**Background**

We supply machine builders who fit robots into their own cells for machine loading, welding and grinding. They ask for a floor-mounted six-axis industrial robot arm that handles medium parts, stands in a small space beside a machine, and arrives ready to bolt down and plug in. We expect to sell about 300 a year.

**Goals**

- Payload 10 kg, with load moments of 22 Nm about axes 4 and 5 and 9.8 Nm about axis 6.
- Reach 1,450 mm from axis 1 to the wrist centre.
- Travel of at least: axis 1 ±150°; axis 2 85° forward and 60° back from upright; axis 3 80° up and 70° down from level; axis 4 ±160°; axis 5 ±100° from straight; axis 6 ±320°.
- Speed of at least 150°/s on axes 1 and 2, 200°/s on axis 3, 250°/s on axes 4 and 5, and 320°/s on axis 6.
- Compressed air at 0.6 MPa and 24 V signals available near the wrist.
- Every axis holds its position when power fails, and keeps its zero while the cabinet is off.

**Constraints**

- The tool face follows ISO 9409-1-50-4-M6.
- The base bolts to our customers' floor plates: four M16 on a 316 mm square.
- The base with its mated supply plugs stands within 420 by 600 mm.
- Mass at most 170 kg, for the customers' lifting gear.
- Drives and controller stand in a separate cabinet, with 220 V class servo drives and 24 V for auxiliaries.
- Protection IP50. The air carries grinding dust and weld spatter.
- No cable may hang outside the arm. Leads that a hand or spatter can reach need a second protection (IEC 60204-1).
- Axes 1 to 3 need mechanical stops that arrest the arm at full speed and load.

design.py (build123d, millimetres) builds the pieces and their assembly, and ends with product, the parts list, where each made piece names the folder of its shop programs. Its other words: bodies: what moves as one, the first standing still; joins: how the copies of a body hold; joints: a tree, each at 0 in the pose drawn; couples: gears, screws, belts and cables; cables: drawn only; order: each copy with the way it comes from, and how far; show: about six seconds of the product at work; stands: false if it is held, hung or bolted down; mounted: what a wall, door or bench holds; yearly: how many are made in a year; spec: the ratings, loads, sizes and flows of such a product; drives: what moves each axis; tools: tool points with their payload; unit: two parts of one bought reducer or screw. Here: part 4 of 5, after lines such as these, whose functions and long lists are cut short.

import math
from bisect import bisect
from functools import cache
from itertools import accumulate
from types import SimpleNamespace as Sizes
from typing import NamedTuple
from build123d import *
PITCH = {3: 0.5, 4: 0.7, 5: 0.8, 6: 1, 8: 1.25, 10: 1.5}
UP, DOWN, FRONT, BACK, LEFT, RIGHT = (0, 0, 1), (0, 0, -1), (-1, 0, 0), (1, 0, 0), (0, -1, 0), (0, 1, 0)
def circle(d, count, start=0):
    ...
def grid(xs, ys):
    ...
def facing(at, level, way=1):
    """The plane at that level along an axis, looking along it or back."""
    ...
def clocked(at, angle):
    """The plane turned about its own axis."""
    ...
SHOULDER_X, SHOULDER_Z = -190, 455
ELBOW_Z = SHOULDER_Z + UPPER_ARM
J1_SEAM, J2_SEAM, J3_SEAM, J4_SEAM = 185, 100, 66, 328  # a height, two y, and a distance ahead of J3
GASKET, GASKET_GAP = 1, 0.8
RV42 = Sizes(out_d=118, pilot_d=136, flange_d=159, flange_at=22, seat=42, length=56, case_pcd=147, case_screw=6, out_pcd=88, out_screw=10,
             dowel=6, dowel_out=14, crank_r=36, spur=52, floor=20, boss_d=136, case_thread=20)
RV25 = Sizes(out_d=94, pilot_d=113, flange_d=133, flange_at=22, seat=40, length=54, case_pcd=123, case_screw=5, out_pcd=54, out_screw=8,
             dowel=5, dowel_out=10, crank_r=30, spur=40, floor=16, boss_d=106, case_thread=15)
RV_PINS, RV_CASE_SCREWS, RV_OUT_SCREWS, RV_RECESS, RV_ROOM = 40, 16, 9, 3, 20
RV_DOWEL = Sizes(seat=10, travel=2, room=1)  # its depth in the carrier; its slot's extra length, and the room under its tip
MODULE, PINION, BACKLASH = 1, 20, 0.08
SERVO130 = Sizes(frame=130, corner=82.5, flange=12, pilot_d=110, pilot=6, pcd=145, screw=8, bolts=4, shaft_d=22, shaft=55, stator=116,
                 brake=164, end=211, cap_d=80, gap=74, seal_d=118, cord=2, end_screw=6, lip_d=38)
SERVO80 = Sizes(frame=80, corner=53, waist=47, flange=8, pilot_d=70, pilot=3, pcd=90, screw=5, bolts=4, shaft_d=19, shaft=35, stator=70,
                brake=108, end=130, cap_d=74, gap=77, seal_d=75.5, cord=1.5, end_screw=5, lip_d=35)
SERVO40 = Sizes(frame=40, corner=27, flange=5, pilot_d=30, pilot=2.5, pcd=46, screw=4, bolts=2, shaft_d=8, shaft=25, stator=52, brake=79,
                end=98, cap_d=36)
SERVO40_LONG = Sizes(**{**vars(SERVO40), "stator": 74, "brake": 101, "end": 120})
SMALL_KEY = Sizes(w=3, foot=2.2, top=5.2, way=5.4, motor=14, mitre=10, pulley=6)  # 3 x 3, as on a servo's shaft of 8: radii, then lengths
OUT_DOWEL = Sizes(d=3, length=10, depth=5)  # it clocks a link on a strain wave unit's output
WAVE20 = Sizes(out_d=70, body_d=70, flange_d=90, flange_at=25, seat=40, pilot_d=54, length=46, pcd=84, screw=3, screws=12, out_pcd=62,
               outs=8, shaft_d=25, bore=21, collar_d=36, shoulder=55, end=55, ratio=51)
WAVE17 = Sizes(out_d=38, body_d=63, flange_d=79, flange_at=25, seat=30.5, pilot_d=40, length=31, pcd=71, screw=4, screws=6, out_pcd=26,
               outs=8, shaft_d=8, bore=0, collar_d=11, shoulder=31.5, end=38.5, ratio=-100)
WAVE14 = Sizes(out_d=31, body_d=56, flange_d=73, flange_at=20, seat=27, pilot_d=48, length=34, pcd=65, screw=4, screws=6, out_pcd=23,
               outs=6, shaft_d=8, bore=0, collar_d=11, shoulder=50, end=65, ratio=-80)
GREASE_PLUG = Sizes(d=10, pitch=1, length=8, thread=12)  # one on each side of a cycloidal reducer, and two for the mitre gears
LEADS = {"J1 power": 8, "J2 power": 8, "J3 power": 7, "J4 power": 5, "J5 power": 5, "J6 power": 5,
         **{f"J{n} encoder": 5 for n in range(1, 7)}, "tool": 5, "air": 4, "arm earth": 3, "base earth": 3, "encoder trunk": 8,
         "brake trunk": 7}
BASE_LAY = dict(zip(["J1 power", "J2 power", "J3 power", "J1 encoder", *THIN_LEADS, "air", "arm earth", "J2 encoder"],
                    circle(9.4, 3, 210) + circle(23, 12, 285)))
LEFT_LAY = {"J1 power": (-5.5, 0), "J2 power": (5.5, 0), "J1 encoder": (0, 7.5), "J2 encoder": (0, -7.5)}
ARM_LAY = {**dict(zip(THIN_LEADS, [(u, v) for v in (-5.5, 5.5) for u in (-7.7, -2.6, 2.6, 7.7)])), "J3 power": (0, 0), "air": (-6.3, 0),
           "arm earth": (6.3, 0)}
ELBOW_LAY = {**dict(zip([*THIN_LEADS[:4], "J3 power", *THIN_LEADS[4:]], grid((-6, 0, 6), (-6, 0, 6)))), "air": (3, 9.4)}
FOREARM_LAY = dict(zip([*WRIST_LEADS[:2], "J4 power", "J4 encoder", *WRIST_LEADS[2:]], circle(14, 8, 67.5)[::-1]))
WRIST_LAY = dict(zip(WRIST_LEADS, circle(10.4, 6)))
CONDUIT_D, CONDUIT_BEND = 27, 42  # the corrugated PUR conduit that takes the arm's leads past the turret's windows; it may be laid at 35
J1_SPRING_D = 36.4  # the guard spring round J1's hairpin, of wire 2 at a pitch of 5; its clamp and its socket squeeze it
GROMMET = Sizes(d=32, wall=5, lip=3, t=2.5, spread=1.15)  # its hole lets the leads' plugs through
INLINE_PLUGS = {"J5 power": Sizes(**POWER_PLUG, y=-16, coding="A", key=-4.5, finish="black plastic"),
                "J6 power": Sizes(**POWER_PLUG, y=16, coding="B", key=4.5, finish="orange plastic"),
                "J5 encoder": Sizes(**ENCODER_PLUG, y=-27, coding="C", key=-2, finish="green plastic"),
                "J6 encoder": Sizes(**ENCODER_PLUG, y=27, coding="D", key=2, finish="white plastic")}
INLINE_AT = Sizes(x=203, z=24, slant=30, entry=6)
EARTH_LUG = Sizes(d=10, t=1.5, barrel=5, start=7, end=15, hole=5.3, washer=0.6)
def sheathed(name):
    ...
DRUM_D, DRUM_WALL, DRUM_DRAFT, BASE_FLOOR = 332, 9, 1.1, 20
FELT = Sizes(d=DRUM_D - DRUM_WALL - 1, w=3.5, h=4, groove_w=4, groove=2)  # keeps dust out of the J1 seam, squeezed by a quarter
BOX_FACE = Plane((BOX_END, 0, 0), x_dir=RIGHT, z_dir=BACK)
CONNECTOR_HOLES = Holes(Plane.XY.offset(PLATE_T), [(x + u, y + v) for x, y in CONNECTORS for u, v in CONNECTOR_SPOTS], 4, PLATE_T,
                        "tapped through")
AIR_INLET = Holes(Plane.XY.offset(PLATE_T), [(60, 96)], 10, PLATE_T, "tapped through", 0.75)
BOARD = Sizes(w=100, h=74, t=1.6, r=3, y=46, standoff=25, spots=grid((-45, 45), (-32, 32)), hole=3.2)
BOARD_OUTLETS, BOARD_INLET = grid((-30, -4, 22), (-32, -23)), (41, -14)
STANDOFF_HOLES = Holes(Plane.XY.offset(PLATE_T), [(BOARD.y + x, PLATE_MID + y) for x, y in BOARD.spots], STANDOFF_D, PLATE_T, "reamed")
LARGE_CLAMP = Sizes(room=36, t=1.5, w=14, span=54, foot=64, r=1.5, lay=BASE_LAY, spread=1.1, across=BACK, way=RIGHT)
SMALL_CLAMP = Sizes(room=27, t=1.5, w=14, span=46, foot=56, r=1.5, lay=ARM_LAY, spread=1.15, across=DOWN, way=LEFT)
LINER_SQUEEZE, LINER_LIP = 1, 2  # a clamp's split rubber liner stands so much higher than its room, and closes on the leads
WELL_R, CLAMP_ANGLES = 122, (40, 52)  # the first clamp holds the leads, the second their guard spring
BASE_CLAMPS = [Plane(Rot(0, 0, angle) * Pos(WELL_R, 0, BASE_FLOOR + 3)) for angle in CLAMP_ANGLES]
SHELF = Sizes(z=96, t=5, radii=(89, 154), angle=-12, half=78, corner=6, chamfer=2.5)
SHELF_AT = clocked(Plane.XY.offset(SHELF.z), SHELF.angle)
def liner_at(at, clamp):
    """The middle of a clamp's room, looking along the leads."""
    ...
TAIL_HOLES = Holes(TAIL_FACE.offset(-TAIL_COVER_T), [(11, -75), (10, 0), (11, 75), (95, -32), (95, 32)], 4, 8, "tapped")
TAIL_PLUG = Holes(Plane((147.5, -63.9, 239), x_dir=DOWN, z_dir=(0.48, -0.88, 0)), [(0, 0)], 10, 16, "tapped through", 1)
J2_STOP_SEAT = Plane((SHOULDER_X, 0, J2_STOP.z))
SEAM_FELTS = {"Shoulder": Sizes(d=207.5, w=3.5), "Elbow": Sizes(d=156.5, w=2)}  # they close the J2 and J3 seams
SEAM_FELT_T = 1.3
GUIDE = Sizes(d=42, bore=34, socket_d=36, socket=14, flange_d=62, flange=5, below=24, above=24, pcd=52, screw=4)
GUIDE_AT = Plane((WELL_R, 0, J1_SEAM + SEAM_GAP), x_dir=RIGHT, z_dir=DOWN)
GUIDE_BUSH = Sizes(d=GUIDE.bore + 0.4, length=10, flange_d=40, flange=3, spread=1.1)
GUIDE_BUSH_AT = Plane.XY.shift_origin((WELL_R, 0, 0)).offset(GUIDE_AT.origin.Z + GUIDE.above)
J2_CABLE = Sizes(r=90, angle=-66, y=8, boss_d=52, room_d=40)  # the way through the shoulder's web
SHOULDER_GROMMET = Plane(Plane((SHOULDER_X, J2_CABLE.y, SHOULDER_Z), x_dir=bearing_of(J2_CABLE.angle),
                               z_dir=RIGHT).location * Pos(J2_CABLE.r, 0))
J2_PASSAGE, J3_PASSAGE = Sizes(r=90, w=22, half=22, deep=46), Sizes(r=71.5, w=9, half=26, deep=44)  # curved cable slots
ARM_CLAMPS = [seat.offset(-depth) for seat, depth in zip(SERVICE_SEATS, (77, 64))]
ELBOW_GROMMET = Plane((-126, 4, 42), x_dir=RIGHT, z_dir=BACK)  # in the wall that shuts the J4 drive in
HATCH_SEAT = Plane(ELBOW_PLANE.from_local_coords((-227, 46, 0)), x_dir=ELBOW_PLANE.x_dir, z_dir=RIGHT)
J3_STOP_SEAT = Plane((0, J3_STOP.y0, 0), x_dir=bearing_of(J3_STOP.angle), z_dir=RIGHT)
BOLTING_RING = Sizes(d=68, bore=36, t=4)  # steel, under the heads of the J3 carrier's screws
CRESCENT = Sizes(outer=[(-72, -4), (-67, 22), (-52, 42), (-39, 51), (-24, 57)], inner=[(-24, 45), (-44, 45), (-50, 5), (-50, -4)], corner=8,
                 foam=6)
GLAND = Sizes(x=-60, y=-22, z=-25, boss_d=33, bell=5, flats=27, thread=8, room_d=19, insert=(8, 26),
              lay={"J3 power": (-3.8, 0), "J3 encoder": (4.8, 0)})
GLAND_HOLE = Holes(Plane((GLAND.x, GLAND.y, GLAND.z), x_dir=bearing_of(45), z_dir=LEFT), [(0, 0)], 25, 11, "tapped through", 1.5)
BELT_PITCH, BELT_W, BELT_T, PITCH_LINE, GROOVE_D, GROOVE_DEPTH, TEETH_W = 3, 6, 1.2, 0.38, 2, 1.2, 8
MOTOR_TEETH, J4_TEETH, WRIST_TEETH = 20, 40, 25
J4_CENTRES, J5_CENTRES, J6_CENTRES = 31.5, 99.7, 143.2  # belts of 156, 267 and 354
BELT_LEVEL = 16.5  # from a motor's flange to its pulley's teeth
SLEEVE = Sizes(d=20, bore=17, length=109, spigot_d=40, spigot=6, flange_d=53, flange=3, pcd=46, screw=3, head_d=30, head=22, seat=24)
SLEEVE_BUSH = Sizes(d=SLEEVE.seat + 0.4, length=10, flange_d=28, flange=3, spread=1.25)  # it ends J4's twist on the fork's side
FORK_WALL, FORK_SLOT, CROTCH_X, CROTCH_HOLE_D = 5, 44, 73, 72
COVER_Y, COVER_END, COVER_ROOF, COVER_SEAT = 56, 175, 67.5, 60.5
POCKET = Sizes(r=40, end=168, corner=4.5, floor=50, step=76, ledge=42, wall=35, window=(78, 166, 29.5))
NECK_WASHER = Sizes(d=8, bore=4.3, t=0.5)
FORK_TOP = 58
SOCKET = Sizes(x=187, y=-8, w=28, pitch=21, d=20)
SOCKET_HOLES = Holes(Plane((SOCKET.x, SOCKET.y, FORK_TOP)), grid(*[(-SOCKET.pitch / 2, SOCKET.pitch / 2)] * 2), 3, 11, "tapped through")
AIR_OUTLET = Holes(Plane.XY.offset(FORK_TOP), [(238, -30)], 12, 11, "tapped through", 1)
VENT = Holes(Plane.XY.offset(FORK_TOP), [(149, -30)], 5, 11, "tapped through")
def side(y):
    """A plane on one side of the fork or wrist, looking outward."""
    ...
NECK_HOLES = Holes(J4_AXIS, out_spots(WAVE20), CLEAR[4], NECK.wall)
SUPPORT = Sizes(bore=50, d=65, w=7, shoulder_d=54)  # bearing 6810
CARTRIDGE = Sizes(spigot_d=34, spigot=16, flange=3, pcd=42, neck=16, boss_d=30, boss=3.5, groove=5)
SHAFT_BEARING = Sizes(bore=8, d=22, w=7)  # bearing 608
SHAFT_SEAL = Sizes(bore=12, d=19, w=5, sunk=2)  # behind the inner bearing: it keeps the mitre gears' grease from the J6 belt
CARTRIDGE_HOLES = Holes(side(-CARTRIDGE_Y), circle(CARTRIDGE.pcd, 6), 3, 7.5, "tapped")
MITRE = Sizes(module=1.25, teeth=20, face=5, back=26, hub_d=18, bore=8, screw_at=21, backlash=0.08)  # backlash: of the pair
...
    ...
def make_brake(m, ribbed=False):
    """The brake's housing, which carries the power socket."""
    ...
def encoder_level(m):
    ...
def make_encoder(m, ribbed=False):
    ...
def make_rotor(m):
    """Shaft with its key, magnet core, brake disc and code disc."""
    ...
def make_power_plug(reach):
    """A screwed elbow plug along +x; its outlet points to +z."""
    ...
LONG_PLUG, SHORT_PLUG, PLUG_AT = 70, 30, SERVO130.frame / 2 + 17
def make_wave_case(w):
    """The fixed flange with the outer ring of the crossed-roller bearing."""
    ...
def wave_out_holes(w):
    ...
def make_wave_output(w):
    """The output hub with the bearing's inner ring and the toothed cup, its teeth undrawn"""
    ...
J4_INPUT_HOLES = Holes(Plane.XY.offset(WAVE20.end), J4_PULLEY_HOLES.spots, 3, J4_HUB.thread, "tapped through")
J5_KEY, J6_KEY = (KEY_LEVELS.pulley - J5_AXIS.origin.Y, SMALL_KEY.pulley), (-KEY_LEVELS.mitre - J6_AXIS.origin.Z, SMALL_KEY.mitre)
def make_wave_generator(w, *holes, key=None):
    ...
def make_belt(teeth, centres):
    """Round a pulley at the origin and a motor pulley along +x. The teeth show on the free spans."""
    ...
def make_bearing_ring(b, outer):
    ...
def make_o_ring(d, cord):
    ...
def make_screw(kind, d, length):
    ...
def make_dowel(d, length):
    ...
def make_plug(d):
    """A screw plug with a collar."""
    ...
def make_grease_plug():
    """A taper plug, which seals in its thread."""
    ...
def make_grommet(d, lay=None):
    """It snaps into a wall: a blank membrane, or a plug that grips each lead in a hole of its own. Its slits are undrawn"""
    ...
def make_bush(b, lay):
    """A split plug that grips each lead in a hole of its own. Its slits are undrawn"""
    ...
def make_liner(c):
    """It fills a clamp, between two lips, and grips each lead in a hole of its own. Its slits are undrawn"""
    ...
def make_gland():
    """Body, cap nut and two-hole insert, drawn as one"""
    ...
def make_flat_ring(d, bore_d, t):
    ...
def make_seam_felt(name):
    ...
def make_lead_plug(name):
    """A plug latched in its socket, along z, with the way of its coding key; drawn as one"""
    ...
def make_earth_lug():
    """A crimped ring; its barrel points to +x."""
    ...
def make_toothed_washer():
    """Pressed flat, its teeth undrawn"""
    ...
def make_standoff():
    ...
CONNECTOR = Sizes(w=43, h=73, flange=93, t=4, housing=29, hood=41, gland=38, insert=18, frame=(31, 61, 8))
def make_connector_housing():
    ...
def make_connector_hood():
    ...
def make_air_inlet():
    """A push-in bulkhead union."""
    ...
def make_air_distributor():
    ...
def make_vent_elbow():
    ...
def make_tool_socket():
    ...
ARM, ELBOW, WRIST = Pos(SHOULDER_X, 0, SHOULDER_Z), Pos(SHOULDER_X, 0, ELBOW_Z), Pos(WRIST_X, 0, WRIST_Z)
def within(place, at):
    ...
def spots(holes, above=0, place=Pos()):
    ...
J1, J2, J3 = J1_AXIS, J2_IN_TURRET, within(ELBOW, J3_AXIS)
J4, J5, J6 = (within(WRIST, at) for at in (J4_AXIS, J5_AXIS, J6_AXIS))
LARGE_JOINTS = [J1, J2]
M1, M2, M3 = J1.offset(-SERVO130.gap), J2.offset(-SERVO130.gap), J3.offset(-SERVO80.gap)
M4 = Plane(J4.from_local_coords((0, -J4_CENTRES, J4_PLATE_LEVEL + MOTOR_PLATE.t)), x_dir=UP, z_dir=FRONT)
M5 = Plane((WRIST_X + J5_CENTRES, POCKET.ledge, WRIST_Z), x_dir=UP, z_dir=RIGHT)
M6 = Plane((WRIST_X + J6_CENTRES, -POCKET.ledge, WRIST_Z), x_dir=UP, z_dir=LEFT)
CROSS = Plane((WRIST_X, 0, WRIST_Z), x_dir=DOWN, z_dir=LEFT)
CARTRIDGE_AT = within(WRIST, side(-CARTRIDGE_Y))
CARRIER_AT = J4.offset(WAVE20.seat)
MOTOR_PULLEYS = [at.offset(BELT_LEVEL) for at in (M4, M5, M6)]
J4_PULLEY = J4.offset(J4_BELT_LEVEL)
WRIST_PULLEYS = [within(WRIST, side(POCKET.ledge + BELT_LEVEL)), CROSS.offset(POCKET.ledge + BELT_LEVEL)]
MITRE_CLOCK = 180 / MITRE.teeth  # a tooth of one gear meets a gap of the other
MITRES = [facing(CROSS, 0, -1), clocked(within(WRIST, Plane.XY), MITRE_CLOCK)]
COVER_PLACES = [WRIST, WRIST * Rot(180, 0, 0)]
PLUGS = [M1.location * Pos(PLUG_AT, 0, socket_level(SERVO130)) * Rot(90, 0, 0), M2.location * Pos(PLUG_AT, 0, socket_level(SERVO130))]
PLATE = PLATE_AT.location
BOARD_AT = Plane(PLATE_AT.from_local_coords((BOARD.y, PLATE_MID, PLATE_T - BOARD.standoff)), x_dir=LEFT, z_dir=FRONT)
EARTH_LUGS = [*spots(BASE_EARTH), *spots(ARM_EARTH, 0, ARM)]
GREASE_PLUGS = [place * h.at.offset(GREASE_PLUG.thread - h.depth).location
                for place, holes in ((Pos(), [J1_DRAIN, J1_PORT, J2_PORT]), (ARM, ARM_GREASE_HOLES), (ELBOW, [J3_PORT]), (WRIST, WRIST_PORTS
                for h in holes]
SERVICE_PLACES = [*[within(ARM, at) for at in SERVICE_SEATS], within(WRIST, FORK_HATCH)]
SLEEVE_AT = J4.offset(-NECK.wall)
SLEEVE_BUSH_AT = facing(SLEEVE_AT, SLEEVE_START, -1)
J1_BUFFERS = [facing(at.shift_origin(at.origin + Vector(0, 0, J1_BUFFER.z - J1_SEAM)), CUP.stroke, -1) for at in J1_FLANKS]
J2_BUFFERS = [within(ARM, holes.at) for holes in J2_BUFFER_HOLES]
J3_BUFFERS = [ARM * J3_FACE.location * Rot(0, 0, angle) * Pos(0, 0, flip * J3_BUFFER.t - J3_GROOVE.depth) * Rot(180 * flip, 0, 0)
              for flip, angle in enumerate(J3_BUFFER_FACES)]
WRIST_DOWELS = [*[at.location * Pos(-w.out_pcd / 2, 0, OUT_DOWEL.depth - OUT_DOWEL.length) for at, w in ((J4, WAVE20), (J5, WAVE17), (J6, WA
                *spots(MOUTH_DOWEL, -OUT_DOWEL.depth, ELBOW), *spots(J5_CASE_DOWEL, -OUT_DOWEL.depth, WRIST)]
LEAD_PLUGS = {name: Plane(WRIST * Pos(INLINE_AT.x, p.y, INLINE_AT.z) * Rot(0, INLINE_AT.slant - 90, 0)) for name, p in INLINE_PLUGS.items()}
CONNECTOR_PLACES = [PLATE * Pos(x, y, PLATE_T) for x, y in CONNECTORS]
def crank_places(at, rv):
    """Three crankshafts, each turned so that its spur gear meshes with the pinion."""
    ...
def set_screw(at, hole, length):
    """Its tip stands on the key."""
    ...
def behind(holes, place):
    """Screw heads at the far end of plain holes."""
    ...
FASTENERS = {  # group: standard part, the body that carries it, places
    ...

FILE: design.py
    "J6 output": ("ISO4762 M4x10", "flange", spots(TOOL_HOLES[2], 0, J6.offset(-TOOL.t).location)),
    **{f"J{n} rotor pulley": ("ISO4026 M3x4", f"J{n} rotor", set_screw(at, PULLEY_SCREW, 4)) for n, at in enumerate(MOTOR_PULLEYS, 4)},
    **{f"{name} pulley": ("ISO7380 M3x8", name, [at.offset(WRIST_HUB.seat + END_WASHER.t).location])
       for name, at in zip(("J5 input", "cross shaft"), WRIST_PULLEYS)},
    "J4 input pulley": ("ISO4762 M3x35", "J4 input", spots(J4_PULLEY_HOLES, 0, J4_PULLEY.location)),
    **{f"{name} mitre": ("ISO4026 M4x4", name, set_screw(at, MITRE_SCREW, 4)) for name, at in zip(("cross shaft", "J6 input"), MITRES)}}
SCREW_NAMES = {"ISO4762": "Cap screw", "ISO7380": "Button screw", "ISO10642": "Countersunk screw", "ISO4026": "Set screw"}


def screw_name(standard):
    kind, size = standard.split()
    return f"{SCREW_NAMES[kind]} {size}"


def screws(standard):
    """Every copy of one standard screw, in the order of the table."""
    kind, size = standard.split()
    return [place * make_screw(kind, *map(int, size[1:].split("x"))) for part, _, places in FASTENERS.values() if part == standard
            for place in places]


def fastened(group):
    """The names of one group's screws."""
    standard, groups = FASTENERS[group][0], list(FASTENERS)
    before = sum(len(FASTENERS[g][2]) for g in groups[:groups.index(group)] if FASTENERS[g][0] == standard)
    return [f"{screw_name(standard)}-{before + k + 1}" for k in range(len(FASTENERS[group][2]))]


def placed(piece, *places):
    return [(p.location if isinstance(p, Plane) else p) * piece for p in places]


def rv_bearings(rv, *axes):
    return placed(make_rv_bearing(rv), *[at.offset(start + 0.05) for at in axes for start, _ in rv_races(rv)])


def rv_discs(rv, *axes):
    return placed(make_rv_disc(rv), *[at.offset(rv_races(rv)[0][1] + 2 + k * (rv_disc_t(rv) + DISC_GAP)) for at in axes for k in (0, 1)])


def case_seal_d(rv):
    return rv.pilot_d - 1.5


def gaskets(piece, *faces):
    """Drawn as cut, into both faces that squeeze it."""
    return placed(piece, *[at.offset((GASKET_GAP - GASKET) / 2) for at in faces])


def spigot_seal_d(d):
    return d - 1


def rings(d, cord, level, *axes):
    return placed(make_o_ring(d, cord), *[at.offset(level) for at in axes])


def dowels(rv, *axes):
    return placed(make_dowel(rv.dowel, RV_DOWEL.seat + rv.dowel_out), *[at.location * Pos(-rv.out_pcd / 2, 0, -rv.dowel_out) for at in axes])


if __name__ == "__main__":
    shaft_bearings = [CARTRIDGE_AT.offset(-CARTRIDGE.spigot), CARTRIDGE_AT.offset(SHOULDERS[1])]
    assembly = Compound(children=[
        make_base(),  # Base-1
        make_felt_ring(),  # Felt ring-1
        make_turret(),  # Turret-1
        ARM * make_upper_arm(),  # Upper arm-1
        ELBOW * make_elbow_housing(),  # Elbow housing-1
        WRIST * make_fork(),  # Fork-1
        WRIST * make_wrist_housing(),  # Wrist housing-1
        J6.offset(-TOOL.t).location * make_tool_flange(),  # Tool flange-1
        PLATE * make_connector_plate(),  # Connector plate-1
        *gaskets(make_connector_gasket(), BOX_FACE),  # Connector gasket
        CONNECTOR_PLACES[0] * make_connector_housing(),  # Connector housing-1
        CONNECTOR_PLACES[0] * make_connector_hood(),  # Connector hood-1
        CONNECTOR_PLACES[1] * make_connector_housing(),  # Signal housing-1
        CONNECTOR_PLACES[1] * make_connector_hood(),  # Signal hood-1
        spots(AIR_INLET, 0, PLATE)[0] * make_air_inlet(),  # Air inlet-1
        *placed(make_standoff(), *[p * Rot(180, 0, 0) for p in spots(STANDOFF_HOLES, 0, PLATE)]),  # Standoff
        BOARD_AT.location * make_encoder_board(),  # Encoder board-1
        *placed(make_large_clamp(), *BASE_CLAMPS),  # Large clamp
        SHELF_AT.location * make_cable_shelf(),  # Cable shelf-1
        *placed(make_small_clamp(), *[within(ARM, at) for at in ARM_CLAMPS]),  # Small clamp
        BASE_CLAMPS[0].location * make_liner(LARGE_CLAMP),  # Large liner-1
        *placed(make_liner(SMALL_CLAMP), *[within(ARM, at) for at in ARM_CLAMPS]),  # Small liner
        *placed(make_earth_lug(), *EARTH_LUGS),  # Earth lug
        *placed(make_toothed_washer(), *EARTH_LUGS),  # Toothed washer
        GUIDE_AT.location * make_guide_tube(),  # Guide tube-1
        GUIDE_BUSH_AT.location * make_bush(GUIDE_BUSH, BASE_LAY),  # Guide bush-1
        SHOULDER_GROMMET.location * make_grommet(GROMMET.d, ARM_LAY),  # Shoulder grommet-1
        ELBOW * ELBOW_GROMMET.location * make_grommet(GROMMET.d, FOREARM_LAY),  # Elbow grommet-1
        ELBOW * HATCH_SEAT.offset(GASKET_GAP).location * make_hatch_cover(),  # Hatch cover-1
        *gaskets(make_hatch_gasket(), within(ELBOW, HATCH_SEAT)),  # Hatch gasket
        ELBOW * BOWL_FLOOR.offset(-CRESCENT.foam).location * make_bowl_seal(),  # Bowl seal-1
        ELBOW * GLAND_HOLE.at.location * make_gland(),  # J3 cable gland-1
        SHOULDER.offset(J2_SEAM).location * make_seam_felt("Shoulder"),  # Shoulder felt-1
        ELBOW * ELBOW_HUB.offset(J3_SEAM).location * make_seam_felt("Elbow"),  # Elbow felt-1
        TAIL_HOLES.at.location * make_tail_cover(),  # Tail cover-1
        TAIL_PLUG.at.location * make_plug(TAIL_PLUG.d),  # Blanking plug-1
        J2_STOP_SEAT.location * make_j2_stop(),  # J2 stop-1
        ELBOW * J3_STOP_SEAT.location * make_j3_stop(),  # J3 stop-1
        *placed(make_j1_buffer(), *J1_BUFFERS),  # J1 buffer
        *placed(make_j2_buffer(), *J2_BUFFERS),  # J2 buffer
        *placed(make_j3_buffer(), *J3_BUFFERS),  # J3 buffer
        *placed(make_service_cover(), *[at.offset(GASKET_GAP) for at in SERVICE_PLACES]),  # Service cover
        *gaskets(make_service_gasket(), *SERVICE_PLACES),  # Service gasket
        *placed(make_grease_plug(), *GREASE_PLUGS),  # Grease plug
        *placed(make_rv_case(RV42), *LARGE_JOINTS),  # RV42 case
        *placed(make_rv_carrier(RV42), *LARGE_JOINTS),  # RV42 carrier
        *rv_discs(RV42, *LARGE_JOINTS),  # RV42 cycloid disc
        *placed(make_rv_crank(RV42), *crank_places(J1, RV42), *crank_places(J2, RV42)),  # RV42 crankshaft
        *rv_bearings(RV42, *LARGE_JOINTS),  # RV42 main bearing
        *placed(make_rv_seal(RV42), *LARGE_JOINTS),  # RV42 lip seal
        *rings(case_seal_d(RV42), 2, RV42.seat + 6.4, *LARGE_JOINTS),  # Large case O-ring
        *rings(carrier_seal_d(RV42), 2, -0.75, *LARGE_JOINTS),  # Large carrier O-ring
        *rings(SERVO130.seal_d, SERVO130.cord, 0.75, M1, M2),  # Large motor O-ring
        *dowels(RV42, *LARGE_JOINTS),  # Large dowel
        *placed(make_large_input_gear(), *LARGE_JOINTS),  # Large input gear
        M1.location * make_stator(SERVO130, ribbed=True),  # J1 stator-1
        M2.location * make_stator(SERVO130),  # J2 stator-1
        M1.location * make_brake(SERVO130, ribbed=True),  # J1 brake-1
        M2.location * make_brake(SERVO130),  # J2 brake-1
        M1.location * make_encoder(SERVO130, ribbed=True),  # J1 encoder-1
        M2.location * make_encoder(SERVO130),  # J2 encoder-1
        *placed(make_rotor(SERVO130), M1, M2),  # Large rotor
        *placed(make_oil_seal(SERVO130), M1, M2),  # Large oil seal
        PLUGS[0] * make_power_plug(SHORT_PLUG),  # Short power plug-1
        PLUGS[1] * make_power_plug(LONG_PLUG),  # Long power plug-1
        J3.location * make_rv_case(RV25),  # RV25 case-1
        J3.location * make_rv_carrier(RV25),  # RV25 carrier-1
        *rv_discs(RV25, J3),  # RV25 cycloid disc
        *placed(make_rv_crank(RV25), *crank_places(J3, RV25)),  # RV25 crankshaft
        *rv_bearings(RV25, J3),  # RV25 main bearing
        J3.location * make_rv_seal(RV25),  # RV25 lip seal-1
        *rings(case_seal_d(RV25), 2, RV25.seat + 6.4, J3),  # Small case O-ring
        *rings(carrier_seal_d(RV25), 2, -0.75, J3),  # Small carrier O-ring
        *rings(SERVO80.seal_d, SERVO80.cord, 0.57, M3),  # Small motor O-ring
        *dowels(RV25, J3),  # Small dowel
        J3.location * make_small_input_gear(),  # Small input gear-1
        M3.location * make_stator(SERVO80),  # J3 stator-1
        M3.location * make_brake(SERVO80),  # J3 brake-1
        M3.location * make_encoder(SERVO80),  # J3 encoder-1

        M3.location * make_rotor(SERVO80),  # J3 rotor-1
        M3.location * make_oil_seal(SERVO80),  # J3 oil seal-1
        J3.offset(-RV25.floor - BOLTING_RING.t).location * make_bolting_ring(),  # Bolting ring-1
        CARRIER_AT.location * make_j4_carrier(),  # J4 carrier-1
        *placed(make_motor_post(), *spots(CARRIER_HOLES[2], 0, CARRIER_AT.location)),  # Motor post
        J4.offset(J4_PLATE_LEVEL).location * make_j4_motor_plate(),  # J4 motor plate-1
        M4.location * make_stator(SERVO40_LONG),  # J4 stator-1
        M4.location * make_brake(SERVO40_LONG),  # J4 brake-1
        M4.location * make_encoder(SERVO40_LONG),  # J4 encoder-1
        M4.location * make_rotor(SERVO40_LONG),  # J4 rotor-1
        J4.location * make_wave_case(WAVE20),  # J4 reducer case-1
        J4.location * make_wave_output(WAVE20),  # J4 reducer output-1
        J4.location * make_wave_generator(WAVE20, J4_INPUT_HOLES),  # J4 wave generator-1
        J4_PULLEY.location * make_j4_pulley(),  # J4 pulley-1
        J4_PULLEY.location * Rot(0, 0, -90) * make_belt(J4_TEETH, J4_CENTRES),  # J4 belt-1
        *placed(make_flat_ring(NECK_WASHER.d, NECK_WASHER.bore, NECK_WASHER.t), *behind(NECK_HOLES, WRIST)),  # Neck washer
        SLEEVE_AT.location * make_cable_sleeve(),  # Cable sleeve-1
        SLEEVE_BUSH_AT.location * make_bush(SLEEVE_BUSH, WRIST_LAY),  # Sleeve bush-1
        LEAD_PLUGS["J5 power"].location * make_lead_plug("J5 power"),  # J5 power plug-1
        LEAD_PLUGS["J6 power"].location * make_lead_plug("J6 power"),  # J6 power plug-1
        LEAD_PLUGS["J5 encoder"].location * make_lead_plug("J5 encoder"),  # J5 encoder plug-1
        LEAD_PLUGS["J6 encoder"].location * make_lead_plug("J6 encoder"),  # J6 encoder plug-1
        *placed(make_dowel(OUT_DOWEL.d, OUT_DOWEL.length), *WRIST_DOWELS),  # Wrist dowel
        *placed(make_motor_pulley(), *MOTOR_PULLEYS),  # Motor pulley
        *placed(make_pulley_rim(), *[at.offset(TEETH_W) for at in MOTOR_PULLEYS]),  # Pulley rim
        *placed(make_motor_plate(), *[Plane(at.origin, x_dir=BACK, z_dir=at.z_dir) for at in (M5, M6)]),  # Motor plate
        *placed(make_stator(SERVO40), M5, M6),  # Wrist stator
        *placed(make_brake(SERVO40), M5, M6),  # Wrist brake
        *placed(make_encoder(SERVO40), M5, M6),  # Wrist encoder
        *placed(make_rotor(SERVO40), M5, M6),  # Wrist rotor
        J5.location * make_wave_case(WAVE17),  # J5 reducer case-1
        J5.location * make_wave_output(WAVE17),  # J5 reducer output-1
        J5.location * make_wave_generator(WAVE17, end_hole(WAVE17.end), key=J5_KEY),  # J5 wave generator-1
        *placed(make_wrist_pulley(), *WRIST_PULLEYS),  # Wrist pulley
        *placed(make_key(SMALL_KEY.pulley), J5.location * key_at(J5_KEY[0]).location,
                CROSS.location * key_at(KEY_LEVELS.pulley).location),  # Pulley key
        *placed(make_flat_ring(END_WASHER.d, END_WASHER.bore, END_WASHER.t), *[at.offset(WRIST_HUB.seat) for at in WRIST_PULLEYS]),  # End washer
        WRIST_PULLEYS[0].location * make_belt(WRIST_TEETH, J5_CENTRES),  # J5 belt-1
        WRIST * side(-POCKET.ledge - BELT_LEVEL).location * make_belt(WRIST_TEETH, J6_CENTRES),  # J6 belt-1
        CARTRIDGE_AT.location * make_bearing_housing(),  # Bearing housing-1
        CARTRIDGE_AT.location * make_bearing_ring(SUPPORT, False),  # Wrist bearing inner-1
        CARTRIDGE_AT.location * make_bearing_ring(SUPPORT, True),  # Wrist bearing outer-1
        *placed(make_bearing_ring(SHAFT_BEARING, False), *shaft_bearings),  # Shaft bearing inner
        *placed(make_bearing_ring(SHAFT_BEARING, True), *shaft_bearings),  # Shaft bearing outer
        facing(CARTRIDGE_AT, SEAL_FLOOR, -1).location * make_lip_seal(SHAFT_SEAL.d, SHAFT_SEAL.bore, 0, SHAFT_SEAL.w),  # Shaft seal-1
        CROSS.location * make_cross_shaft(),  # Cross shaft-1
        *placed(make_mitre_gear(), *MITRES),  # Mitre gear
        *placed(make_key(SMALL_KEY.mitre), *[at.location * key_at(-KEY_LEVELS.mitre).location for at in MITRES]),  # Mitre key
        *placed(make_flat_ring(SHIM.d, MITRE.bore + 0.1, SHIM.t), *[at.offset(-MITRE.back - SHIM.t) for at in MITRES]),  # Shim
        *rings(spigot_seal_d(CARTRIDGE.spigot_d), WAVE_SEAL.cord, -CARTRIDGE.groove, CARTRIDGE_AT),  # Cartridge O-ring
        *rings(spigot_seal_d(WAVE14.pilot_d), WAVE_SEAL.cord, WAVE_SEAL.level, J6),  # J6 O-ring
        J6.location * make_wave_case(WAVE14),  # J6 reducer case-1
        J6.location * make_wave_output(WAVE14),  # J6 reducer output-1
        clocked(J6, MITRE_CLOCK).location * make_wave_generator(WAVE14, key=J6_KEY),  # J6 wave generator-1
        *placed(make_side_cover(), *COVER_PLACES),  # Side cover
        *gaskets(make_side_gasket(), *[within(WRIST, side(way * COVER_Y)) for way in (1, -1)]),  # Side gasket
        WRIST * Plane.YZ.offset(CROTCH_X).location * make_grommet(CROTCH_HOLE_D),  # Blanking grommet-1
        WRIST * SOCKET_HOLES.at.location * make_tool_socket(),  # Tool socket-1
        spots(AIR_OUTLET, 0, WRIST)[0] * make_air_distributor(),  # Air distributor-1
        spots(VENT, 0, WRIST)[0] * make_vent_elbow(),  # Vent elbow-1
        *screws("ISO10642 M4x10"),  # Countersunk screw M4x10
        *screws("ISO4026 M3x4"),  # Set screw M3x4
        *screws("ISO4026 M4x4"),  # Set screw M4x4
        *screws("ISO4762 M3x10"),  # Cap screw M3x10
        *screws("ISO4762 M3x16"),  # Cap screw M3x16
        *screws("ISO4762 M3x20"),  # Cap screw M3x20
        *screws("ISO4762 M3x35"),  # Cap screw M3x35
        *screws("ISO4762 M4x10"),  # Cap screw M4x10
        *screws("ISO4762 M4x12"),  # Cap screw M4x12
        *screws("ISO4762 M4x14"),  # Cap screw M4x14
        *screws("ISO4762 M4x16"),  # Cap screw M4x16
        *screws("ISO4762 M4x60"),  # Cap screw M4x60
        *screws("ISO4762 M5x16"),  # Cap screw M5x16
        *screws("ISO4762 M5x30"),  # Cap screw M5x30
        *screws("ISO4762 M5x120"),  # Cap screw M5x120
        *screws("ISO4762 M6x14"),  # Cap screw M6x14
        *screws("ISO4762 M6x20"),  # Cap screw M6x20
        *screws("ISO4762 M6x35"),  # Cap screw M6x35
        *screws("ISO4762 M6x100"),  # Cap screw M6x100
        *screws("ISO4762 M8x25"),  # Cap screw M8x25
        *screws("ISO4762 M8x35"),  # Cap screw M8x35
        *screws("ISO4762 M10x35"),  # Cap screw M10x35
        *screws("ISO7380 M3x8"),  # Button screw M3x8
        *screws("ISO7380 M4x8"),  # Button screw M4x8
        *screws("ISO7380 M4x10"),  # Button screw M4x10
        *screws("ISO7380 M5x8"),  # Button screw M5x8
    ])


# ---- Harness
# Supply: the cabinet (3 x 380 V, left out) holds the fuses, six servo drives, the 24 V supply and the two-channel stop circuit,
#   which cuts the drives and drops the brakes.
# X1, the left connector: 3 x 220 V from each drive; one lead, with its earth core and its brake pair, to each motor.
#   J1, J2: 9 A, 27 A peak, 4 x 1.5 mm2. J3: 6 A, 18 A peak, 4 x 1.0. These take the nine 40 A contacts.
#   J4 to J6: 1.3 A, 4.5 A peak, 4 x 0.3, on nine of the twelve 10 A contacts. The earth cores end on the insert's frame.
#   The motors' frames earth the turret, the elbow and the fork; the base and the upper arm have a wire each.
# X2, the right connector, 33 of 36 contacts: 24 V from each drive's brake output with a common return (0.9, 0.5 and 0.3 A), in a trunk
#   whose pairs join the motors' leads behind X1; 5 V, 1.2 A and six RS-485 pairs to the encoder board, which adds 3.6 V from its cells,
#   fuses both rails and has one lead to each encoder; and 24 V, 1.5 A with the user's signals straight to the tool socket.
#   Each encoder reads its motor's PTC and reports it on its pair; the drive trips on it.
# Screens: each power, encoder and tool lead, and the encoder trunk, has a served copper screen of its own, and each data pair is twisted.
#   A power lead's screen ends on X1's frame and on its motor's. An encoder lead's runs from the encoder's shell to pin 5 of its outlet,
#   which the board joins to its mounting holes and, by the trunk, to X2's frame; the tool lead's ends there too.
#   The in-line plugs carry the screens through, and the board clamps each data pair.
# Air: 0.6 MPa from the inlet to the distributor on the fork.
# Inside the closed links a lead is fine-stranded ETFE cores, 2.2 across at most, and their screen, in a greased braided sleeve:
#   where it rolls, a core bends at 10 diameters or more, and the sleeve takes the rubbing.
# Wherever a hand or spatter can reach, it is sheathed or ducted as well (IEC 60204-1): in the turret the leads of J1 and J2 have
#   spatter-proof PUR sheaths from the guide bush into their plugs' glands, and the rest run in a PUR conduit from that bush
#   to the shoulder's grommet; J3's two are sheathed from the elbow's gland into the motor.
#   The boot that must close the sheaths and the conduit at the guide bush is still missing.
# Round J1, J2 and J3 the bundle lies in a hairpin that rolls half as far as the joint turns; through J4 it twists.
#   A clamp's liner, a bush, a grommet or the gland grips each lead on both sides of each joint.
#   J1's hairpin runs in a guard spring, whose lower run rolls on the floor and whose upper run slides on the shelf.
# Under the shelf all leads lie in a service loop, so that the connector plate comes out with everything plugged in, and the cells can be changed.
# The hairpin's points go with one link or the other
def bundle(lay, across, *stations):
    """Each lead's points along stations (body, place, direction and, round a joint, the way outward); the bundle doesn't twist on its way."""
    runs, across = {name: [] for name in lay}, Vector(across)
    for carrier, place, way, *outward in stations:
        way, across = Vector(way).normalized(), Vector(*outward) if outward else across
        across = (across - way * across.dot(way)).normalized()
        for name, (u, v) in lay.items():
            runs[name].append((carrier, Vector(place) + across * u + way.cross(across) * v, way))
    return runs


def round_j1(carrier, angle, z, way, rise=0):
    (c, s), = circle(2, 1, angle)
    return carrier, (WELL_R * c, WELL_R * s, z), (-way * s, way * c, rise), (c, s, 0)


def round_hub(carrier, z, r, angle, y, way, along=0):
    (c, s), = circle(2, 1, angle)
    return carrier, (SHOULDER_X + r * c, y, z + r * s), (-way * s, along, way * c), (c, 0, s)


def on(carrier, at, place, way):
    at = at if isinstance(at, Plane) else Plane(at)
    return carrier, at.from_local_coords(place), at.from_local_coords(way) - at.origin


def gripped(carrier, at, lay, spread, start, end):
    """Each lead's way through its own hole of a grommet."""
    return {name: [on(carrier, at, (u * spread, v * spread, z), (0, 0, end - start)) for z in (start, end)] for name, (u, v) in lay.items()}


def clamped(carrier, at, clamp, lay):
    return gripped(carrier, liner_at(at, clamp), lay, clamp.spread, -clamp.w / 2 - LINER_LIP, clamp.w / 2 + LINER_LIP)


def without(lay, *words):
    return {name: place for name, place in lay.items() if not any(word in name for word in words)}


def side_by_side(names, start, v):
    """One layer of a flat lay."""
    edges = accumulate((LEADS[name] + 0.3 for name in names), initial=start)
    return {name: (edge + LEADS[name] / 2, v) for name, edge in zip(names, edges)}


PLATE_TRAVEL = 150  # how far the connector plate comes out on its leads
SERVICE_LOOP = Sizes(high=84, low=29, apex=-64, bend=13)
SERVICE_LAY = {**side_by_side(["base earth", "arm earth", *[f"J{n} power" for n in range(6, 0, -1)]], -16, 4),
               **side_by_side([*[f"J{n} encoder" for n in (1, 2)], "air", *[f"J{n} encoder" for n in range(3, 7)], "tool"], -14, -3.5)}
J1_LOOP = Sizes(low=BASE_FLOOR + J1_SPRING_D / 2, high=SHELF.z + SHELF.t + J1_SPRING_D / 2, apex=172, bend=20)
J2_LOOP = Sizes(r=88, inner=35, outer=84, apex=-156, bend=17)
J3_LOOP = Sizes(r=66, inner_r=59, inner=7, outer=49, apex=20, bend=21)


def base_runs():
    """From the connectors through the service loop, round the J1 pedestal, and up through the guide tube."""
    k, s, (x1, x2), insert = J1_LOOP, SERVICE_LOOP, CONNECTOR_PLACES, -CONNECTOR.insert
    starts = {**{f"J{n + 1} power": [on("base", x1, (x, y, insert), DOWN)] for n, (x, y) in enumerate(grid((-6, 6), (-16, 0, 16)))},
              **{f"J{n + 1} encoder": [on("base", BOARD_AT, (x, y, z), UP) for z in (BOARD.t, 20)]
                 for n, (x, y) in enumerate(BOARD_OUTLETS)},
              **{f"{name} earth": [on("base", x1, (x, -25, insert), DOWN)] for name, x in (("base", -6), ("arm", 6))},
              "tool": [on("base", x2, (0, -16, insert), DOWN)],
              "brake trunk": [on("base", x2, (-6, 6, insert), DOWN), on("base", x2, (-30, 15, insert - 26), (-1, 0.4, 0)),
                              on("base", x1, (0, 24, insert), UP)],
              "air": [on("base", PLATE, (*AIR_INLET.spots[0], z), DOWN) for z in (-11, -40)],
              "encoder trunk": [on("base", x2, (-6, 20, insert), DOWN), ("base", (182, -15, 87.5), (0, 0.77, -0.63)),
                                on("base", BOARD_AT, (*BOARD_INLET, BOARD.t), DOWN)]}
    inward = bundle(without(SERVICE_LAY, "power", "earth", "tool"), BACK, round_j1("base", -15, s.high, -1))
    turn = bundle(SERVICE_LAY, BACK, round_j1("base", s.apex + s.bend, s.high, -1), round_j1("base", s.apex, (s.high + s.low) / 2, 0, -1),
                  round_j1("base", s.apex + s.bend, s.low, 1))
    back = bundle(without(SERVICE_LAY, "base earth"), BACK, *[round_j1("base", a, s.low, 1) for a in (-25, 0)])
    spring = {"J1 guard spring": (0, 0)}
    loop = bundle({**BASE_LAY, **spring}, BACK, *[round_j1("base", a, k.low, 1) for a in (90, 120, k.apex - k.bend)],
                  round_j1("base", k.apex, (k.low + k.high) / 2, 0, 1),
                  *[round_j1("turret", a, k.high, -1) for a in (k.apex - k.bend, 120, 88, 55, k.bend)],
                  *[round_j1("turret", 0, GUIDE_AT.origin.Z - GUIDE.below + depth, 0, 1) for depth in (0, GUIDE.socket)])
    clamps = [clamped("base", at, LARGE_CLAMP, lay) for at, lay in zip(BASE_CLAMPS, (BASE_LAY, {**BASE_LAY, **spring}))]
    return [starts, inward, turn, back, *clamps, loop,
            gripped("turret", GUIDE_BUSH_AT, BASE_LAY, GUIDE_BUSH.spread, -GUIDE_BUSH.length - 1, GUIDE_BUSH.flange + 1)]


def arm_runs():
    """Both sides of the J1 motor, round the shoulder, and up the arm."""
    k, hub = J2_LOOP, lambda carrier, *place: round_hub(carrier, SHOULDER_Z, *place)
    flank = lambda way: [("turret", (104, way * 46, 256), (-0.5, way * 0.85, 0.1)), ("turret", (62, way * 84, 254), (-0.85, way * 0.5, -0.1)),
                         ("turret", (0, way * 100, 252), FRONT), ("turret", (-62, way * 78, 266), (-0.7, -way * 0.55, 0.45))]
    left = bundle(LEFT_LAY, BACK, *flank(-1))
    right = bundle({**ARM_LAY, "turret conduit": (0, 0)}, BACK, *flank(1),
                   *[on("turret", SHOULDER_GROMMET, *station) for station in (((2 * CONDUIT_BEND, 0, -8), DOWN),
                                                                              ((CONDUIT_BEND, 0, -8 - CONDUIT_BEND), FRONT))])
    right["turret conduit"] = [on("turret", GUIDE_BUSH_AT, (0, 4, GUIDE_BUSH.flange), UP), *right["turret conduit"],
                               on("turret", SHOULDER_GROMMET, (0, 0, -GROMMET.t), UP)]
    loop = bundle(ARM_LAY, BACK, *[hub("turret", k.r, a, k.inner, -1) for a in (J2_CABLE.angle - k.bend, k.apex + k.bend)],
                  hub("turret", k.r, k.apex, (k.inner + k.outer) / 2, 0, 1),
                  *[hub("upper arm", k.r, a, k.outer, 1) for a in (k.apex + k.bend, -86, -45, -4, 36)],
                  hub("upper arm", J2_PASSAGE.r - 1, 90 - k.bend, k.outer, 1),
                  *[hub("upper arm", J2_PASSAGE.r, 90, y, 0, 1) for y in (110, 134)], on("upper arm", ARM, (0, 175, 132), (0, 0.2, 1)))
    upper = without(ARM_LAY, "earth")
    beam = lambda y, z, lean: bundle(upper, LEFT, on("upper arm", ARM, (0, y, z), (0, lean, 1)))
    return [left, right, gripped("turret", SHOULDER_GROMMET, ARM_LAY, GROMMET.spread, -GROMMET.t - 0.5, GROMMET.wall + 1.5), loop,
            clamped("upper arm", within(ARM, ARM_CLAMPS[0]), SMALL_CLAMP, ARM_LAY), beam(186, 300, -0.1),
            clamped("upper arm", within(ARM, ARM_CLAMPS[1]), SMALL_CLAMP, upper), beam(142, 466, -0.3)]


def forearm_runs():
    """Side by side through the arm's upper slot, round the elbow, through its cross wall and through J4."""
    k, hub = J3_LOOP, lambda carrier, *place: round_hub(carrier, ELBOW_Z, *place)
    slot = {}
    for n, (name, (u, v)) in enumerate(sorted(ELBOW_LAY.items(), key=lambda lead: lead[1])):
        angle = -111 + 4.6 * n
        (x, z), = circle(2 * J3_PASSAGE.r, 1, angle)
        slot[name] = [on("upper arm", ELBOW, (x, 126, z - 24), (0, -0.5, 0.87)),
                      *[on("upper arm", ELBOW, (x, y, z), LEFT) for y in (98, k.outer + v + 20)],
                      hub("upper arm", k.r + u, angle + 18, k.outer + v, 1)[:3]]
    loop = bundle(ELBOW_LAY, BACK, *[hub("upper arm", k.r, a, k.outer, 1) for a in (-35, k.apex - k.bend)],
                  hub("elbow", (k.r + k.inner_r) / 2, k.apex, (k.inner + k.outer) / 2, 0, -1),
                  *[hub("elbow", k.inner_r, a, k.inner, -1) for a in (k.apex - k.bend, -65, -100, -135)])
    wall = gripped("elbow", within(ELBOW, ELBOW_GROMMET), FOREARM_LAY, GROMMET.spread, GROMMET.wall + 1.5, -GROMMET.t - 0.5)
    twist = bundle(WRIST_LAY, RIGHT, on("elbow", ELBOW, (-190, 3, 47), FRONT), on("elbow", J4, (0, 0, 106), DOWN),
                   on("fork", SLEEVE_AT, (0, 0, 0), DOWN))
    return [slot, loop, wall, twist, gripped("fork", SLEEVE_BUSH_AT, WRIST_LAY, SLEEVE_BUSH.spread, -SLEEVE_BUSH.length, SLEEVE_BUSH.flange),
            {name: [on("fork", at, (0, 0, way * (INLINE_PLUGS[name].length / 2 - inside)), UP)
                    for way, inside in ((-1, 0), (-1, INLINE_AT.entry), (1, INLINE_AT.entry), (1, 0))] for name, at in LEAD_PLUGS.items()},
            gripped("elbow", within(ELBOW, GLAND_HOLE.at), GLAND.lay, 1, 0, GLAND.insert[1])]


def lead_ends():
    small = lambda m, at, carrier, level: [(carrier, at.from_local_coords((42, 0, level)) + Vector(17, 0, 0), FRONT),
                                           on(carrier, at, (0.65 * m.frame, 0, level), FRONT)]
    return {"J1 power": [("turret", (-104, -64, 346), (-0.25, 0, 1)), on("turret", PLUGS[0], (SHORT_PLUG, 0, 30), DOWN)],
            "J2 power": [("turret", (-78, -72, 318), UP), on("turret", PLUGS[1], (LONG_PLUG, 0, 30), DOWN)],
            "J1 encoder": [("turret", (-76, -54, 300), (-0.25, 0.4, 1)), ("turret", (-88, -42, 380), (-0.15, 0.2, 1)),
                           ("turret", (-100, -20, 432), (0, 0.65, 0.75)),
                           on("turret", M1, (SERVO130.cap_d / 2 + 38, 0, encoder_level(SERVO130)), FRONT)],
            "J2 encoder": [("turret", (-104, -76, 322), (-0.5, -0.1, 0.85)), on("turret", M2, (112, 24, -110), DOWN),
                           on("turret", M2, (106, 20, -170), (0, -0.3, -1)),
                           on("turret", M2, (SERVO130.cap_d / 2 + 38, 0, encoder_level(SERVO130)), FRONT)],
            "J3 power": [on("elbow", ELBOW, (-52, -88, -42), (0.45, -1, -0.35)),
                         on("elbow", M3, (46, 0.2 * SERVO80.frame, socket_level(SERVO80)), LEFT)],
            "J3 encoder": [on("elbow", ELBOW, (-58, -80, -24), (0, -1, -0.15)), on("elbow", ELBOW, (-47, -130, -40), (0.4, -1, -0.3)),
                           on("elbow", M3, (46, 0.16 * SERVO80.frame, encoder_level(SERVO80)), LEFT)],
            **{f"J{n} {kind}": small(m, at, carrier, level)
               for n, m, at, carrier in ((4, SERVO40_LONG, M4, "elbow"), (5, SERVO40, M5, "fork"), (6, SERVO40, M6, "fork"))
               for kind, level in (("power", socket_level(m)), ("encoder", 7 - m.brake))},
            **{f"{name} earth": [on(carrier, lug, (x, 0, EARTH_LUG.barrel / 2), FRONT) for x in (EARTH_LUG.end + 10, EARTH_LUG.start + 2)]
               for name, carrier, lug in zip(("base", "arm"), ("base", "upper arm"), EARTH_LUGS)},
            "tool": [on("fork", WRIST, (215, SOCKET.y, 4), (-1, 0, 0.2)), on("fork", WRIST, (SOCKET.x, SOCKET.y, FORK_TOP - 12), UP)],
            "air": [on("fork", WRIST, (226, -14, -8), (-0.3, -1, -0.1)), on("fork", WRIST, (229, -36, 4), (0.4, -0.3, 1)),
                    on("fork", WRIST, (*AIR_OUTLET.spots[0], FORK_TOP - 14), UP)]}


def harness():
    """The leads, which the in-line plugs part from the wrist motors' own; then the sheaths, the conduit and the guard spring round them."""
    stretches = [*base_runs(), *arm_runs(), *forearm_runs(), lead_ends()]
    run = lambda name: [p for stretch in stretches for p in stretch.get(name, [])]
    nearest = lambda name, place: min(range(len(run(name))), key=lambda k: (Vector(run(name)[k][1]) - place).length)
    point = lambda carrier, place, way: [carrier, [round(v, 1) for v in Vector(place)], [round(v, 2) for v in Vector(way).normalized()]]
    cable = lambda name, d, points, finish="black rubber": {"name": name, "d": d, "finish": finish, "through": [point(*p) for p in points]}
    finish = lambda name: "blue plastic" if name == "air" else "green plastic" if "earth" in name else "black rubber"
    parted = {name: nearest(name, at.from_local_coords((0, 0, 1))) for name, at in LEAD_PLUGS.items()}
    sheaths = {**dict.fromkeys(LEFT_LAY, GUIDE_BUSH_AT.origin), **dict.fromkeys(GLAND.lay, within(ELBOW, GLAND_HOLE.at).origin)}
    return [*[cable(name, d, run(name)[:parted.get(name)], finish(name)) for name, d in LEADS.items()],
            *[cable(f"{name}, motor's end", LEADS[name], run(name)[k:]) for name, k in parted.items()],
            *[cable(f"{name} sheath", sheathed(name), run(name)[nearest(name, start):]) for name, start in sheaths.items()],
            cable("turret conduit", CONDUIT_D, run("turret conduit")), cable("J1 guard spring", J1_SPRING_D, run("J1 guard spring"), "steel")]


# ---- The product
def copies(name, *numbers):
    return [f"{name}-{n}" for n in numbers]


def one(*names):
    return [f"{name}-1" for name in names]


def pairs(*names):
    return [copy for name in names for copy in copies(name, 1, 2)]


def threads(holes):
    return [{"male": False, "d": holes.d, "pitch": holes.pitch, "from": [round(v, 3) for v in p.position],
             "to": [round(v, 3) for v in q.position]} for p, q in zip(holes.places(), holes.places(-holes.depth))]


def thread(male, d, pitch, start, end):
    return [{"male": male, "d": d, "pitch": pitch, "from": list(start), "to": list(end)}]


def made(name, material, finish, *tapped):
    listed = [t for holes in tapped if holes.kind.startswith("tapped") for t in threads(holes)]
    return {name: {"folder": name.lower().replace(" ", "_"), "material": material, "finish": finish,
                   **({"threads": listed} if listed else {})}}


def unit(title, parts):
    """The pieces of one bought unit: finish, material, grams and, where it has them, threads."""
    return {name: {"bought": title, "finish": finish, "material": material, "grams": grams, **({"threads": more[0]} if more else {})}
            for name, (finish, material, grams, *more) in parts.items()}


def cycloidal(size, rv, rated, grams):
    steel = ("steel", "bearing steel 100Cr6")
    return unit(f"two-stage cycloidal reducer RV-{size}N, ratio {RV_PINS * rv.spur // PINION + 1}, {rated} Nm",
                {f"RV{size} case": (*steel, grams[0]), f"RV{size} carrier": (*steel, grams[1], threads(rv_out_holes(rv))),
                 f"RV{size} cycloid disc": (*steel, grams[2]), f"RV{size} crankshaft": (*steel, grams[3]),
                 f"RV{size} main bearing": (*steel, grams[4]), f"RV{size} lip seal": ("black rubber", "rubber NBR", 15)})


def servo(title, m, frames, name, grams):
    paint = ("black paint", "aluminium")
    socket = thread(True, 22, 1, (m.frame / 2 + 16, 0, socket_level(m)), (m.frame / 2 + 23, 0, socket_level(m)))
    end = thread(False, m.end_screw, PITCH[m.end_screw], (0, 0, m.shaft), (0, 0, m.shaft - 18)) if m.shaft_d > 10 else None
    sealed = m.frame > SERVO40.frame
    return unit(f"AC servo motor {m.frame} frame, 220 V {title}, with key, {'oil seal, ' * sealed}24 V brake, and a 23-bit absolute encoder "
                "that reads its PTC thermal protector",
                {**{f"{frame} {part}": (*paint, *data)
                    for frame in frames for part, *data in (("stator", grams[0]), ("brake", grams[2], *[socket] * (m is SERVO130)),
                                                            ("encoder", grams[3]))},
                 f"{name} rotor": ("steel", "steel", grams[1], *[end] * bool(end)),
                 **({f"{name} oil seal": ("black rubber", "rubber FKM", 8)} if sealed else {})})


def strain_wave(n, size, w, rated, grams, *input_holes):
    steel = ("steel", "alloy steel 42CrMo4")
    shaft, ratio = "hollow" if w.bore else "input", abs(w.ratio) // 10 * 10
    return unit(f"sealed strain wave reducer size {size} with crossed-roller bearing and {shaft} shaft, ratio {ratio}, {rated} Nm",
                {f"J{n} reducer case": (*steel, grams[0]), f"J{n} reducer output": (*steel, grams[1], threads(wave_out_holes(w))),
                 f"J{n} wave generator": (*steel, grams[2], *map(threads, input_holes))})


def o_ring(d, cord):
    return {"bought": f"ORING {d - cord:g}x{cord:g}", "material": "rubber NBR"}


WHITE, BLACK = "#f2f3f5 paint", "#1c1c1e paint"
# The foundry delivers its aluminium castings heat treated to T6, which bears the screw heads
A356, AL6061, GEAR_STEEL = "aluminium A356", "aluminium 6061-T6", "case-hardening steel 16MnCr5"
PIECES = {
    **made("Base", "ductile iron", BLACK, *BASE_HOLES), **made("Turret", "ductile iron", WHITE, *TURRET_HOLES),
    **made("Upper arm", A356, WHITE, *ARM_HOLES), **made("Elbow housing", A356, WHITE, *ELBOW_HOLES),

    **made("Fork", A356, WHITE, *FORK_HOLES), **made("Wrist housing", A356, WHITE, CARTRIDGE_HOLES, J6_CASE_HOLES, *WRIST_PORTS),
    **made("Side cover", A356, WHITE),
    **made("Tool flange", "stainless steel 303", "stainless steel", *TOOL_HOLES),
    **made("Connector plate", "mild steel S235", BLACK, CONNECTOR_HOLES, AIR_INLET),
    **made("Connector gasket", "rubber NBR", "black rubber"), **made("Side gasket", "silicone", "white rubber"),
    **made("Service gasket", "rubber NBR", "black rubber"), **made("Hatch gasket", "rubber NBR", "black rubber"),
    **made("Bowl seal", "foam", "black rubber"),
    **made("J1 buffer", "stainless steel 304", "stainless steel"), **made("J2 buffer", "stainless steel 304", "stainless steel"),
    **made("J3 buffer", "aluminium 1050-H14", "aluminium"),
    **made("Encoder board", "FR4", "green plastic"),
    **made("Large clamp", "steel DC01", "zinc steel"), **made("Small clamp", "steel DC01", "zinc steel"),
    **made("Guide tube", "acetal (POM)", "white plastic"), **made("Cable sleeve", "acetal (POM)", "white plastic"),
    **made("Tail cover", "aluminium 5052-H32", WHITE), **made("Service cover", "aluminium 5052-H32", WHITE),
    **made("J2 stop", "steel C45", "blackened steel"),
    **made("J3 stop", "alloy steel 42CrMo4", "blackened steel"),  # from quenched and tempered bar
    **made("Bolting ring", "structural steel S355", "steel"),
    **made("Large input gear", GEAR_STEEL, "steel"), **made("Small input gear", GEAR_STEEL, "steel"),
    **made("Cross shaft", "steel C45", "steel", end_hole(CROSS_SHAFT.end)),
    **made("J4 carrier", AL6061, "aluminium", *CARRIER_HOLES), **made("Motor post", AL6061, "aluminium"),
    **made("Bearing housing", AL6061, "aluminium"),
    **made("J4 motor plate", "mild steel S235", "zinc steel", J4_MOTOR_TAPS),
    **made("Motor plate", "mild steel S235", "zinc steel", motor_taps()),
    **made("Motor pulley", AL6061, "aluminium", PULLEY_SCREW),
    **made("J4 pulley", AL6061, "aluminium"), **made("Wrist pulley", AL6061, "aluminium"),
    **made("Pulley rim", AL6061, "aluminium"), **made("Hatch cover", "aluminium 5052-H32", WHITE),
    **made("Cable shelf", "acetal (POM)", "white plastic"),
    **cycloidal(42, RV42, 412, (2100, 2300, 470, 170, 250)), **cycloidal(25, RV25, 245, (1350, 1300, 280, 110, 140)),
    **servo("1.5 kW, 7.2 Nm", SERVO130, ["J1", "J2"], "Large", (6000, 2700, 2100, 400)),
    **servo("1 kW, 3.2 Nm", SERVO80, ["J3"], "J3", (1900, 700, 700, 200)),
    **servo("150 W, 0.48 Nm", SERVO40_LONG, ["J4"], "J4", (420, 150, 170, 40)),
    **servo("100 W, 0.32 Nm", SERVO40, ["Wrist"], "Wrist", (310, 110, 170, 40)),
    **strain_wave(4, 20, WAVE20, 34, (380, 670, 170), J4_INPUT_HOLES),
    **strain_wave(5, 17, WAVE17, 31, (480, 130, 75), end_hole(WAVE17.end)),
    **strain_wave(6, 14, WAVE14, 10, (480, 90, 65)),
    **{f"J{n} belt": {"bought": f"timing belt {length}-3GT-6", "finish": "black rubber", "material": "rubber CR", "grams": length // 60}
       for n, length in ((4, 156), (5, 267), (6, 354))},
    "Mitre gear": {"bought": f"mitre gear module {MITRE.module}, {MITRE.teeth} teeth, case-hardened, ground and lapped in pairs, bore 8 with keyway",
                   "finish": "steel", "material": GEAR_STEEL, "grams": 30, "threads": threads(MITRE_SCREW)},
    **{name: {"bought": f"parallel key DIN 6885 A 3x3x{length}", "finish": "steel", "material": "steel C45", "grams": length * 0.07}
       for name, length in (("Pulley key", SMALL_KEY.pulley), ("Mitre key", SMALL_KEY.mitre))},
    **unit(f"shim ring DIN 988 {MITRE.bore}x{SHIM.d}x{SHIM.t}", {"Shim": ("steel", "steel", 0.8)}),
    **unit(f"wide washer {END_WASHER.bore}x{END_WASHER.d}x{END_WASHER.t}", {"End washer": ("zinc steel", "steel", 0.8)}),
    **unit(f"hardened washer ISO 7092 {NECK_WASHER.bore}x{NECK_WASHER.d}x{NECK_WASHER.t}, 300 HV, captive on its screw",
           {"Neck washer": ("zinc steel", "steel", 0.15)}),
    **unit(f"radial lip seal {SHAFT_SEAL.bore}x{SHAFT_SEAL.d}x{SHAFT_SEAL.w}", {"Shaft seal": ("black rubber", "rubber FKM", 2)}),
    **unit("ball bearing 6810-2RS",
           {"Wrist bearing inner": ("steel", "bearing steel 100Cr6", 18), "Wrist bearing outer": ("steel", "bearing steel 100Cr6", 32)}),
    **unit("ball bearing 608-2RS",
           {"Shaft bearing inner": ("steel", "bearing steel 100Cr6", 4), "Shaft bearing outer": ("steel", "bearing steel 100Cr6", 8)}),
    **unit("heavy-duty connector size 10B, coded, three modules of 3 x 40 A and 4 x 10 A, 400 V, with screen frame, "
           "latched top-entry hood and M25 EMC gland",
           {"Connector housing": ("#b9bbbe paint", "aluminium", 210), "Connector hood": ("#b9bbbe paint", "aluminium", 190)}),
    **unit("heavy-duty connector size 10B, coded, three modules of 12 x 10 A, 250 V, with screen frame, "
           "latched top-entry hood and M25 EMC gland",
           {"Signal housing": ("#b9bbbe paint", "aluminium", 210), "Signal hood": ("#b9bbbe paint", "aluminium", 190)}),
    **{f"{name} plug": {"bought": f"in-line {name.split()[1]} plug and socket {p.w} x {p.t}, latched, coding {p.coding}, {p.rating}",
                        "finish": p.finish, "material": "PA6", "grams": p.grams} for name, p in INLINE_PLUGS.items()},
    **{f"{name} power plug": {"bought": f"{name.lower()} elbow servo power plug, screened, keyed, 6 poles, 30 A, with cable gland",
                              "finish": "black paint", "material": "zinc", "grams": grams, "threads": thread(False, 22, 1, (0, 0, 0), (6, 0, 0))}
       for name, grams in (("Short", 90), ("Long", 130))},
    **unit("flange socket, keyed, 12 poles, 24 V 5 A", {"Tool socket": ("black plastic", "PA6-GF30", 25)}),
    **unit("push-in bulkhead union M10x0.75, 8 to 4 mm",
           {"Air inlet": ("#b9bbbe plastic", "brass", 25, thread(True, AIR_INLET.d, AIR_INLET.pitch, (0, 0, 0), (0, 0, -15)))}),
    **unit("four-way push-in distributor M12x1, 4 mm, self-sealing",
           {"Air distributor": ("brass", "brass", 55, thread(True, AIR_OUTLET.d, AIR_OUTLET.pitch, (0, 0, 0), (0, 0, -14)))}),
    **unit("breather elbow M5",
           {"Vent elbow": ("#9a9ca0 plastic", "PBT-GF30", 4, thread(True, VENT.d, VENT.pitch, (0, 0, 0), (0, 0, -5)))}),
    **unit("taper screw plug DIN 906 M10x1",
           {"Grease plug": ("zinc steel", "steel", 4,
                            thread(True, GREASE_PLUG.d, GREASE_PLUG.pitch, (0, 0, 0), (0, 0, -GREASE_PLUG.length)))}),
    **unit("blanking plug M10x1",
           {"Blanking plug": ("black plastic", "PA6", 2, thread(True, TAIL_PLUG.d, TAIL_PLUG.pitch, (0, 0, 0), (0, 0, -8)))}),
    **unit(f"cable gland M{GLAND_HOLE.d}x{GLAND_HOLE.pitch} with strain relief, "
           f"two-hole insert for {sheathed('J3 power')} and {sheathed('J3 encoder')}",
           {"J3 cable gland": ("nickel", "brass", 45, thread(True, GLAND_HOLE.d, GLAND_HOLE.pitch, (0, 0, 0), (0, 0, -GLAND.thread)))}),
    **unit(f"blanking grommet {CROTCH_HOLE_D}", {"Blanking grommet": ("white rubber", "TPE", 14)}),
    **unit(f"split cable grommet {GROMMET.d} with strain relief, {len(ARM_LAY)} leads",
           {"Shoulder grommet": ("black rubber", "rubber NBR", 8)}),
    **unit(f"split cable grommet {GROMMET.d} with strain relief, {len(FOREARM_LAY)} leads",
           {"Elbow grommet": ("black rubber", "rubber NBR", 8)}),
    **unit(f"split cable bush {GUIDE.bore} with strain relief, {len(BASE_LAY)} leads", {"Guide bush": ("black rubber", "rubber NBR", 10)}),
    **unit(f"split cable bush {SLEEVE.seat} with strain relief, {len(WRIST_LAY)} leads", {"Sleeve bush": ("black rubber", "rubber NBR", 5)}),
    **{f"{name} liner": {"bought": f"split clamp insert {c.room} x {c.room} with strain relief, {len(c.lay)} leads", "finish": "black rubber",
                         "material": "rubber NBR", "grams": grams} for name, c, grams in (("Large", LARGE_CLAMP, 22), ("Small", SMALL_CLAMP, 12))},
    **unit("ring terminal M5 for earth wire of 1.5 mm2", {"Earth lug": ("zinc steel", "copper", 2)}),
    **unit("toothed lock washer DIN 6797 A5.3", {"Toothed washer": ("zinc steel", "spring steel", 0.3)}),
    **unit(f"self-adhesive felt sealing ring {FELT.d} x {FELT.w} x {FELT.h}", {"Felt ring": ("#8c8c88 plastic", "felt", 5)}),
    **{f"{name} felt": {"bought": f"self-adhesive felt sealing ring {f.d} x {f.w} x {SEAM_FELT_T}", "finish": "#8c8c88 plastic",
                        "material": "felt", "grams": 1} for name, f in SEAM_FELTS.items()},
    "Standoff": {"bought": f"STANDOFF M3x{BOARD.standoff}"}, "Large dowel": {"bought": "ISO2338 6x24"},
    "Small dowel": {"bought": "ISO2338 5x20"}, "Wrist dowel": {"bought": f"ISO2338 {OUT_DOWEL.d}x{OUT_DOWEL.length}"},
    "Cartridge O-ring": o_ring(spigot_seal_d(CARTRIDGE.spigot_d), WAVE_SEAL.cord),
    "J6 O-ring": o_ring(spigot_seal_d(WAVE14.pilot_d), WAVE_SEAL.cord),
    **{f"{size} {name} O-ring": o_ring(d, cord) for size, rv, m in (("Large", RV42, SERVO130), ("Small", RV25, SERVO80))
       for name, d, cord in (("case", case_seal_d(rv), 2), ("carrier", carrier_seal_d(rv), 2), ("motor", m.seal_d, m.cord))},
    **{screw_name(standard): {"bought": standard} for standard, _, _ in FASTENERS.values()},
    **{screw_name(standard): {"bought": standard, "finish": "zinc steel"}
       for standard in (FASTENERS[group][0] for group in ("cover 1", "tail", "J3 motor"))}}
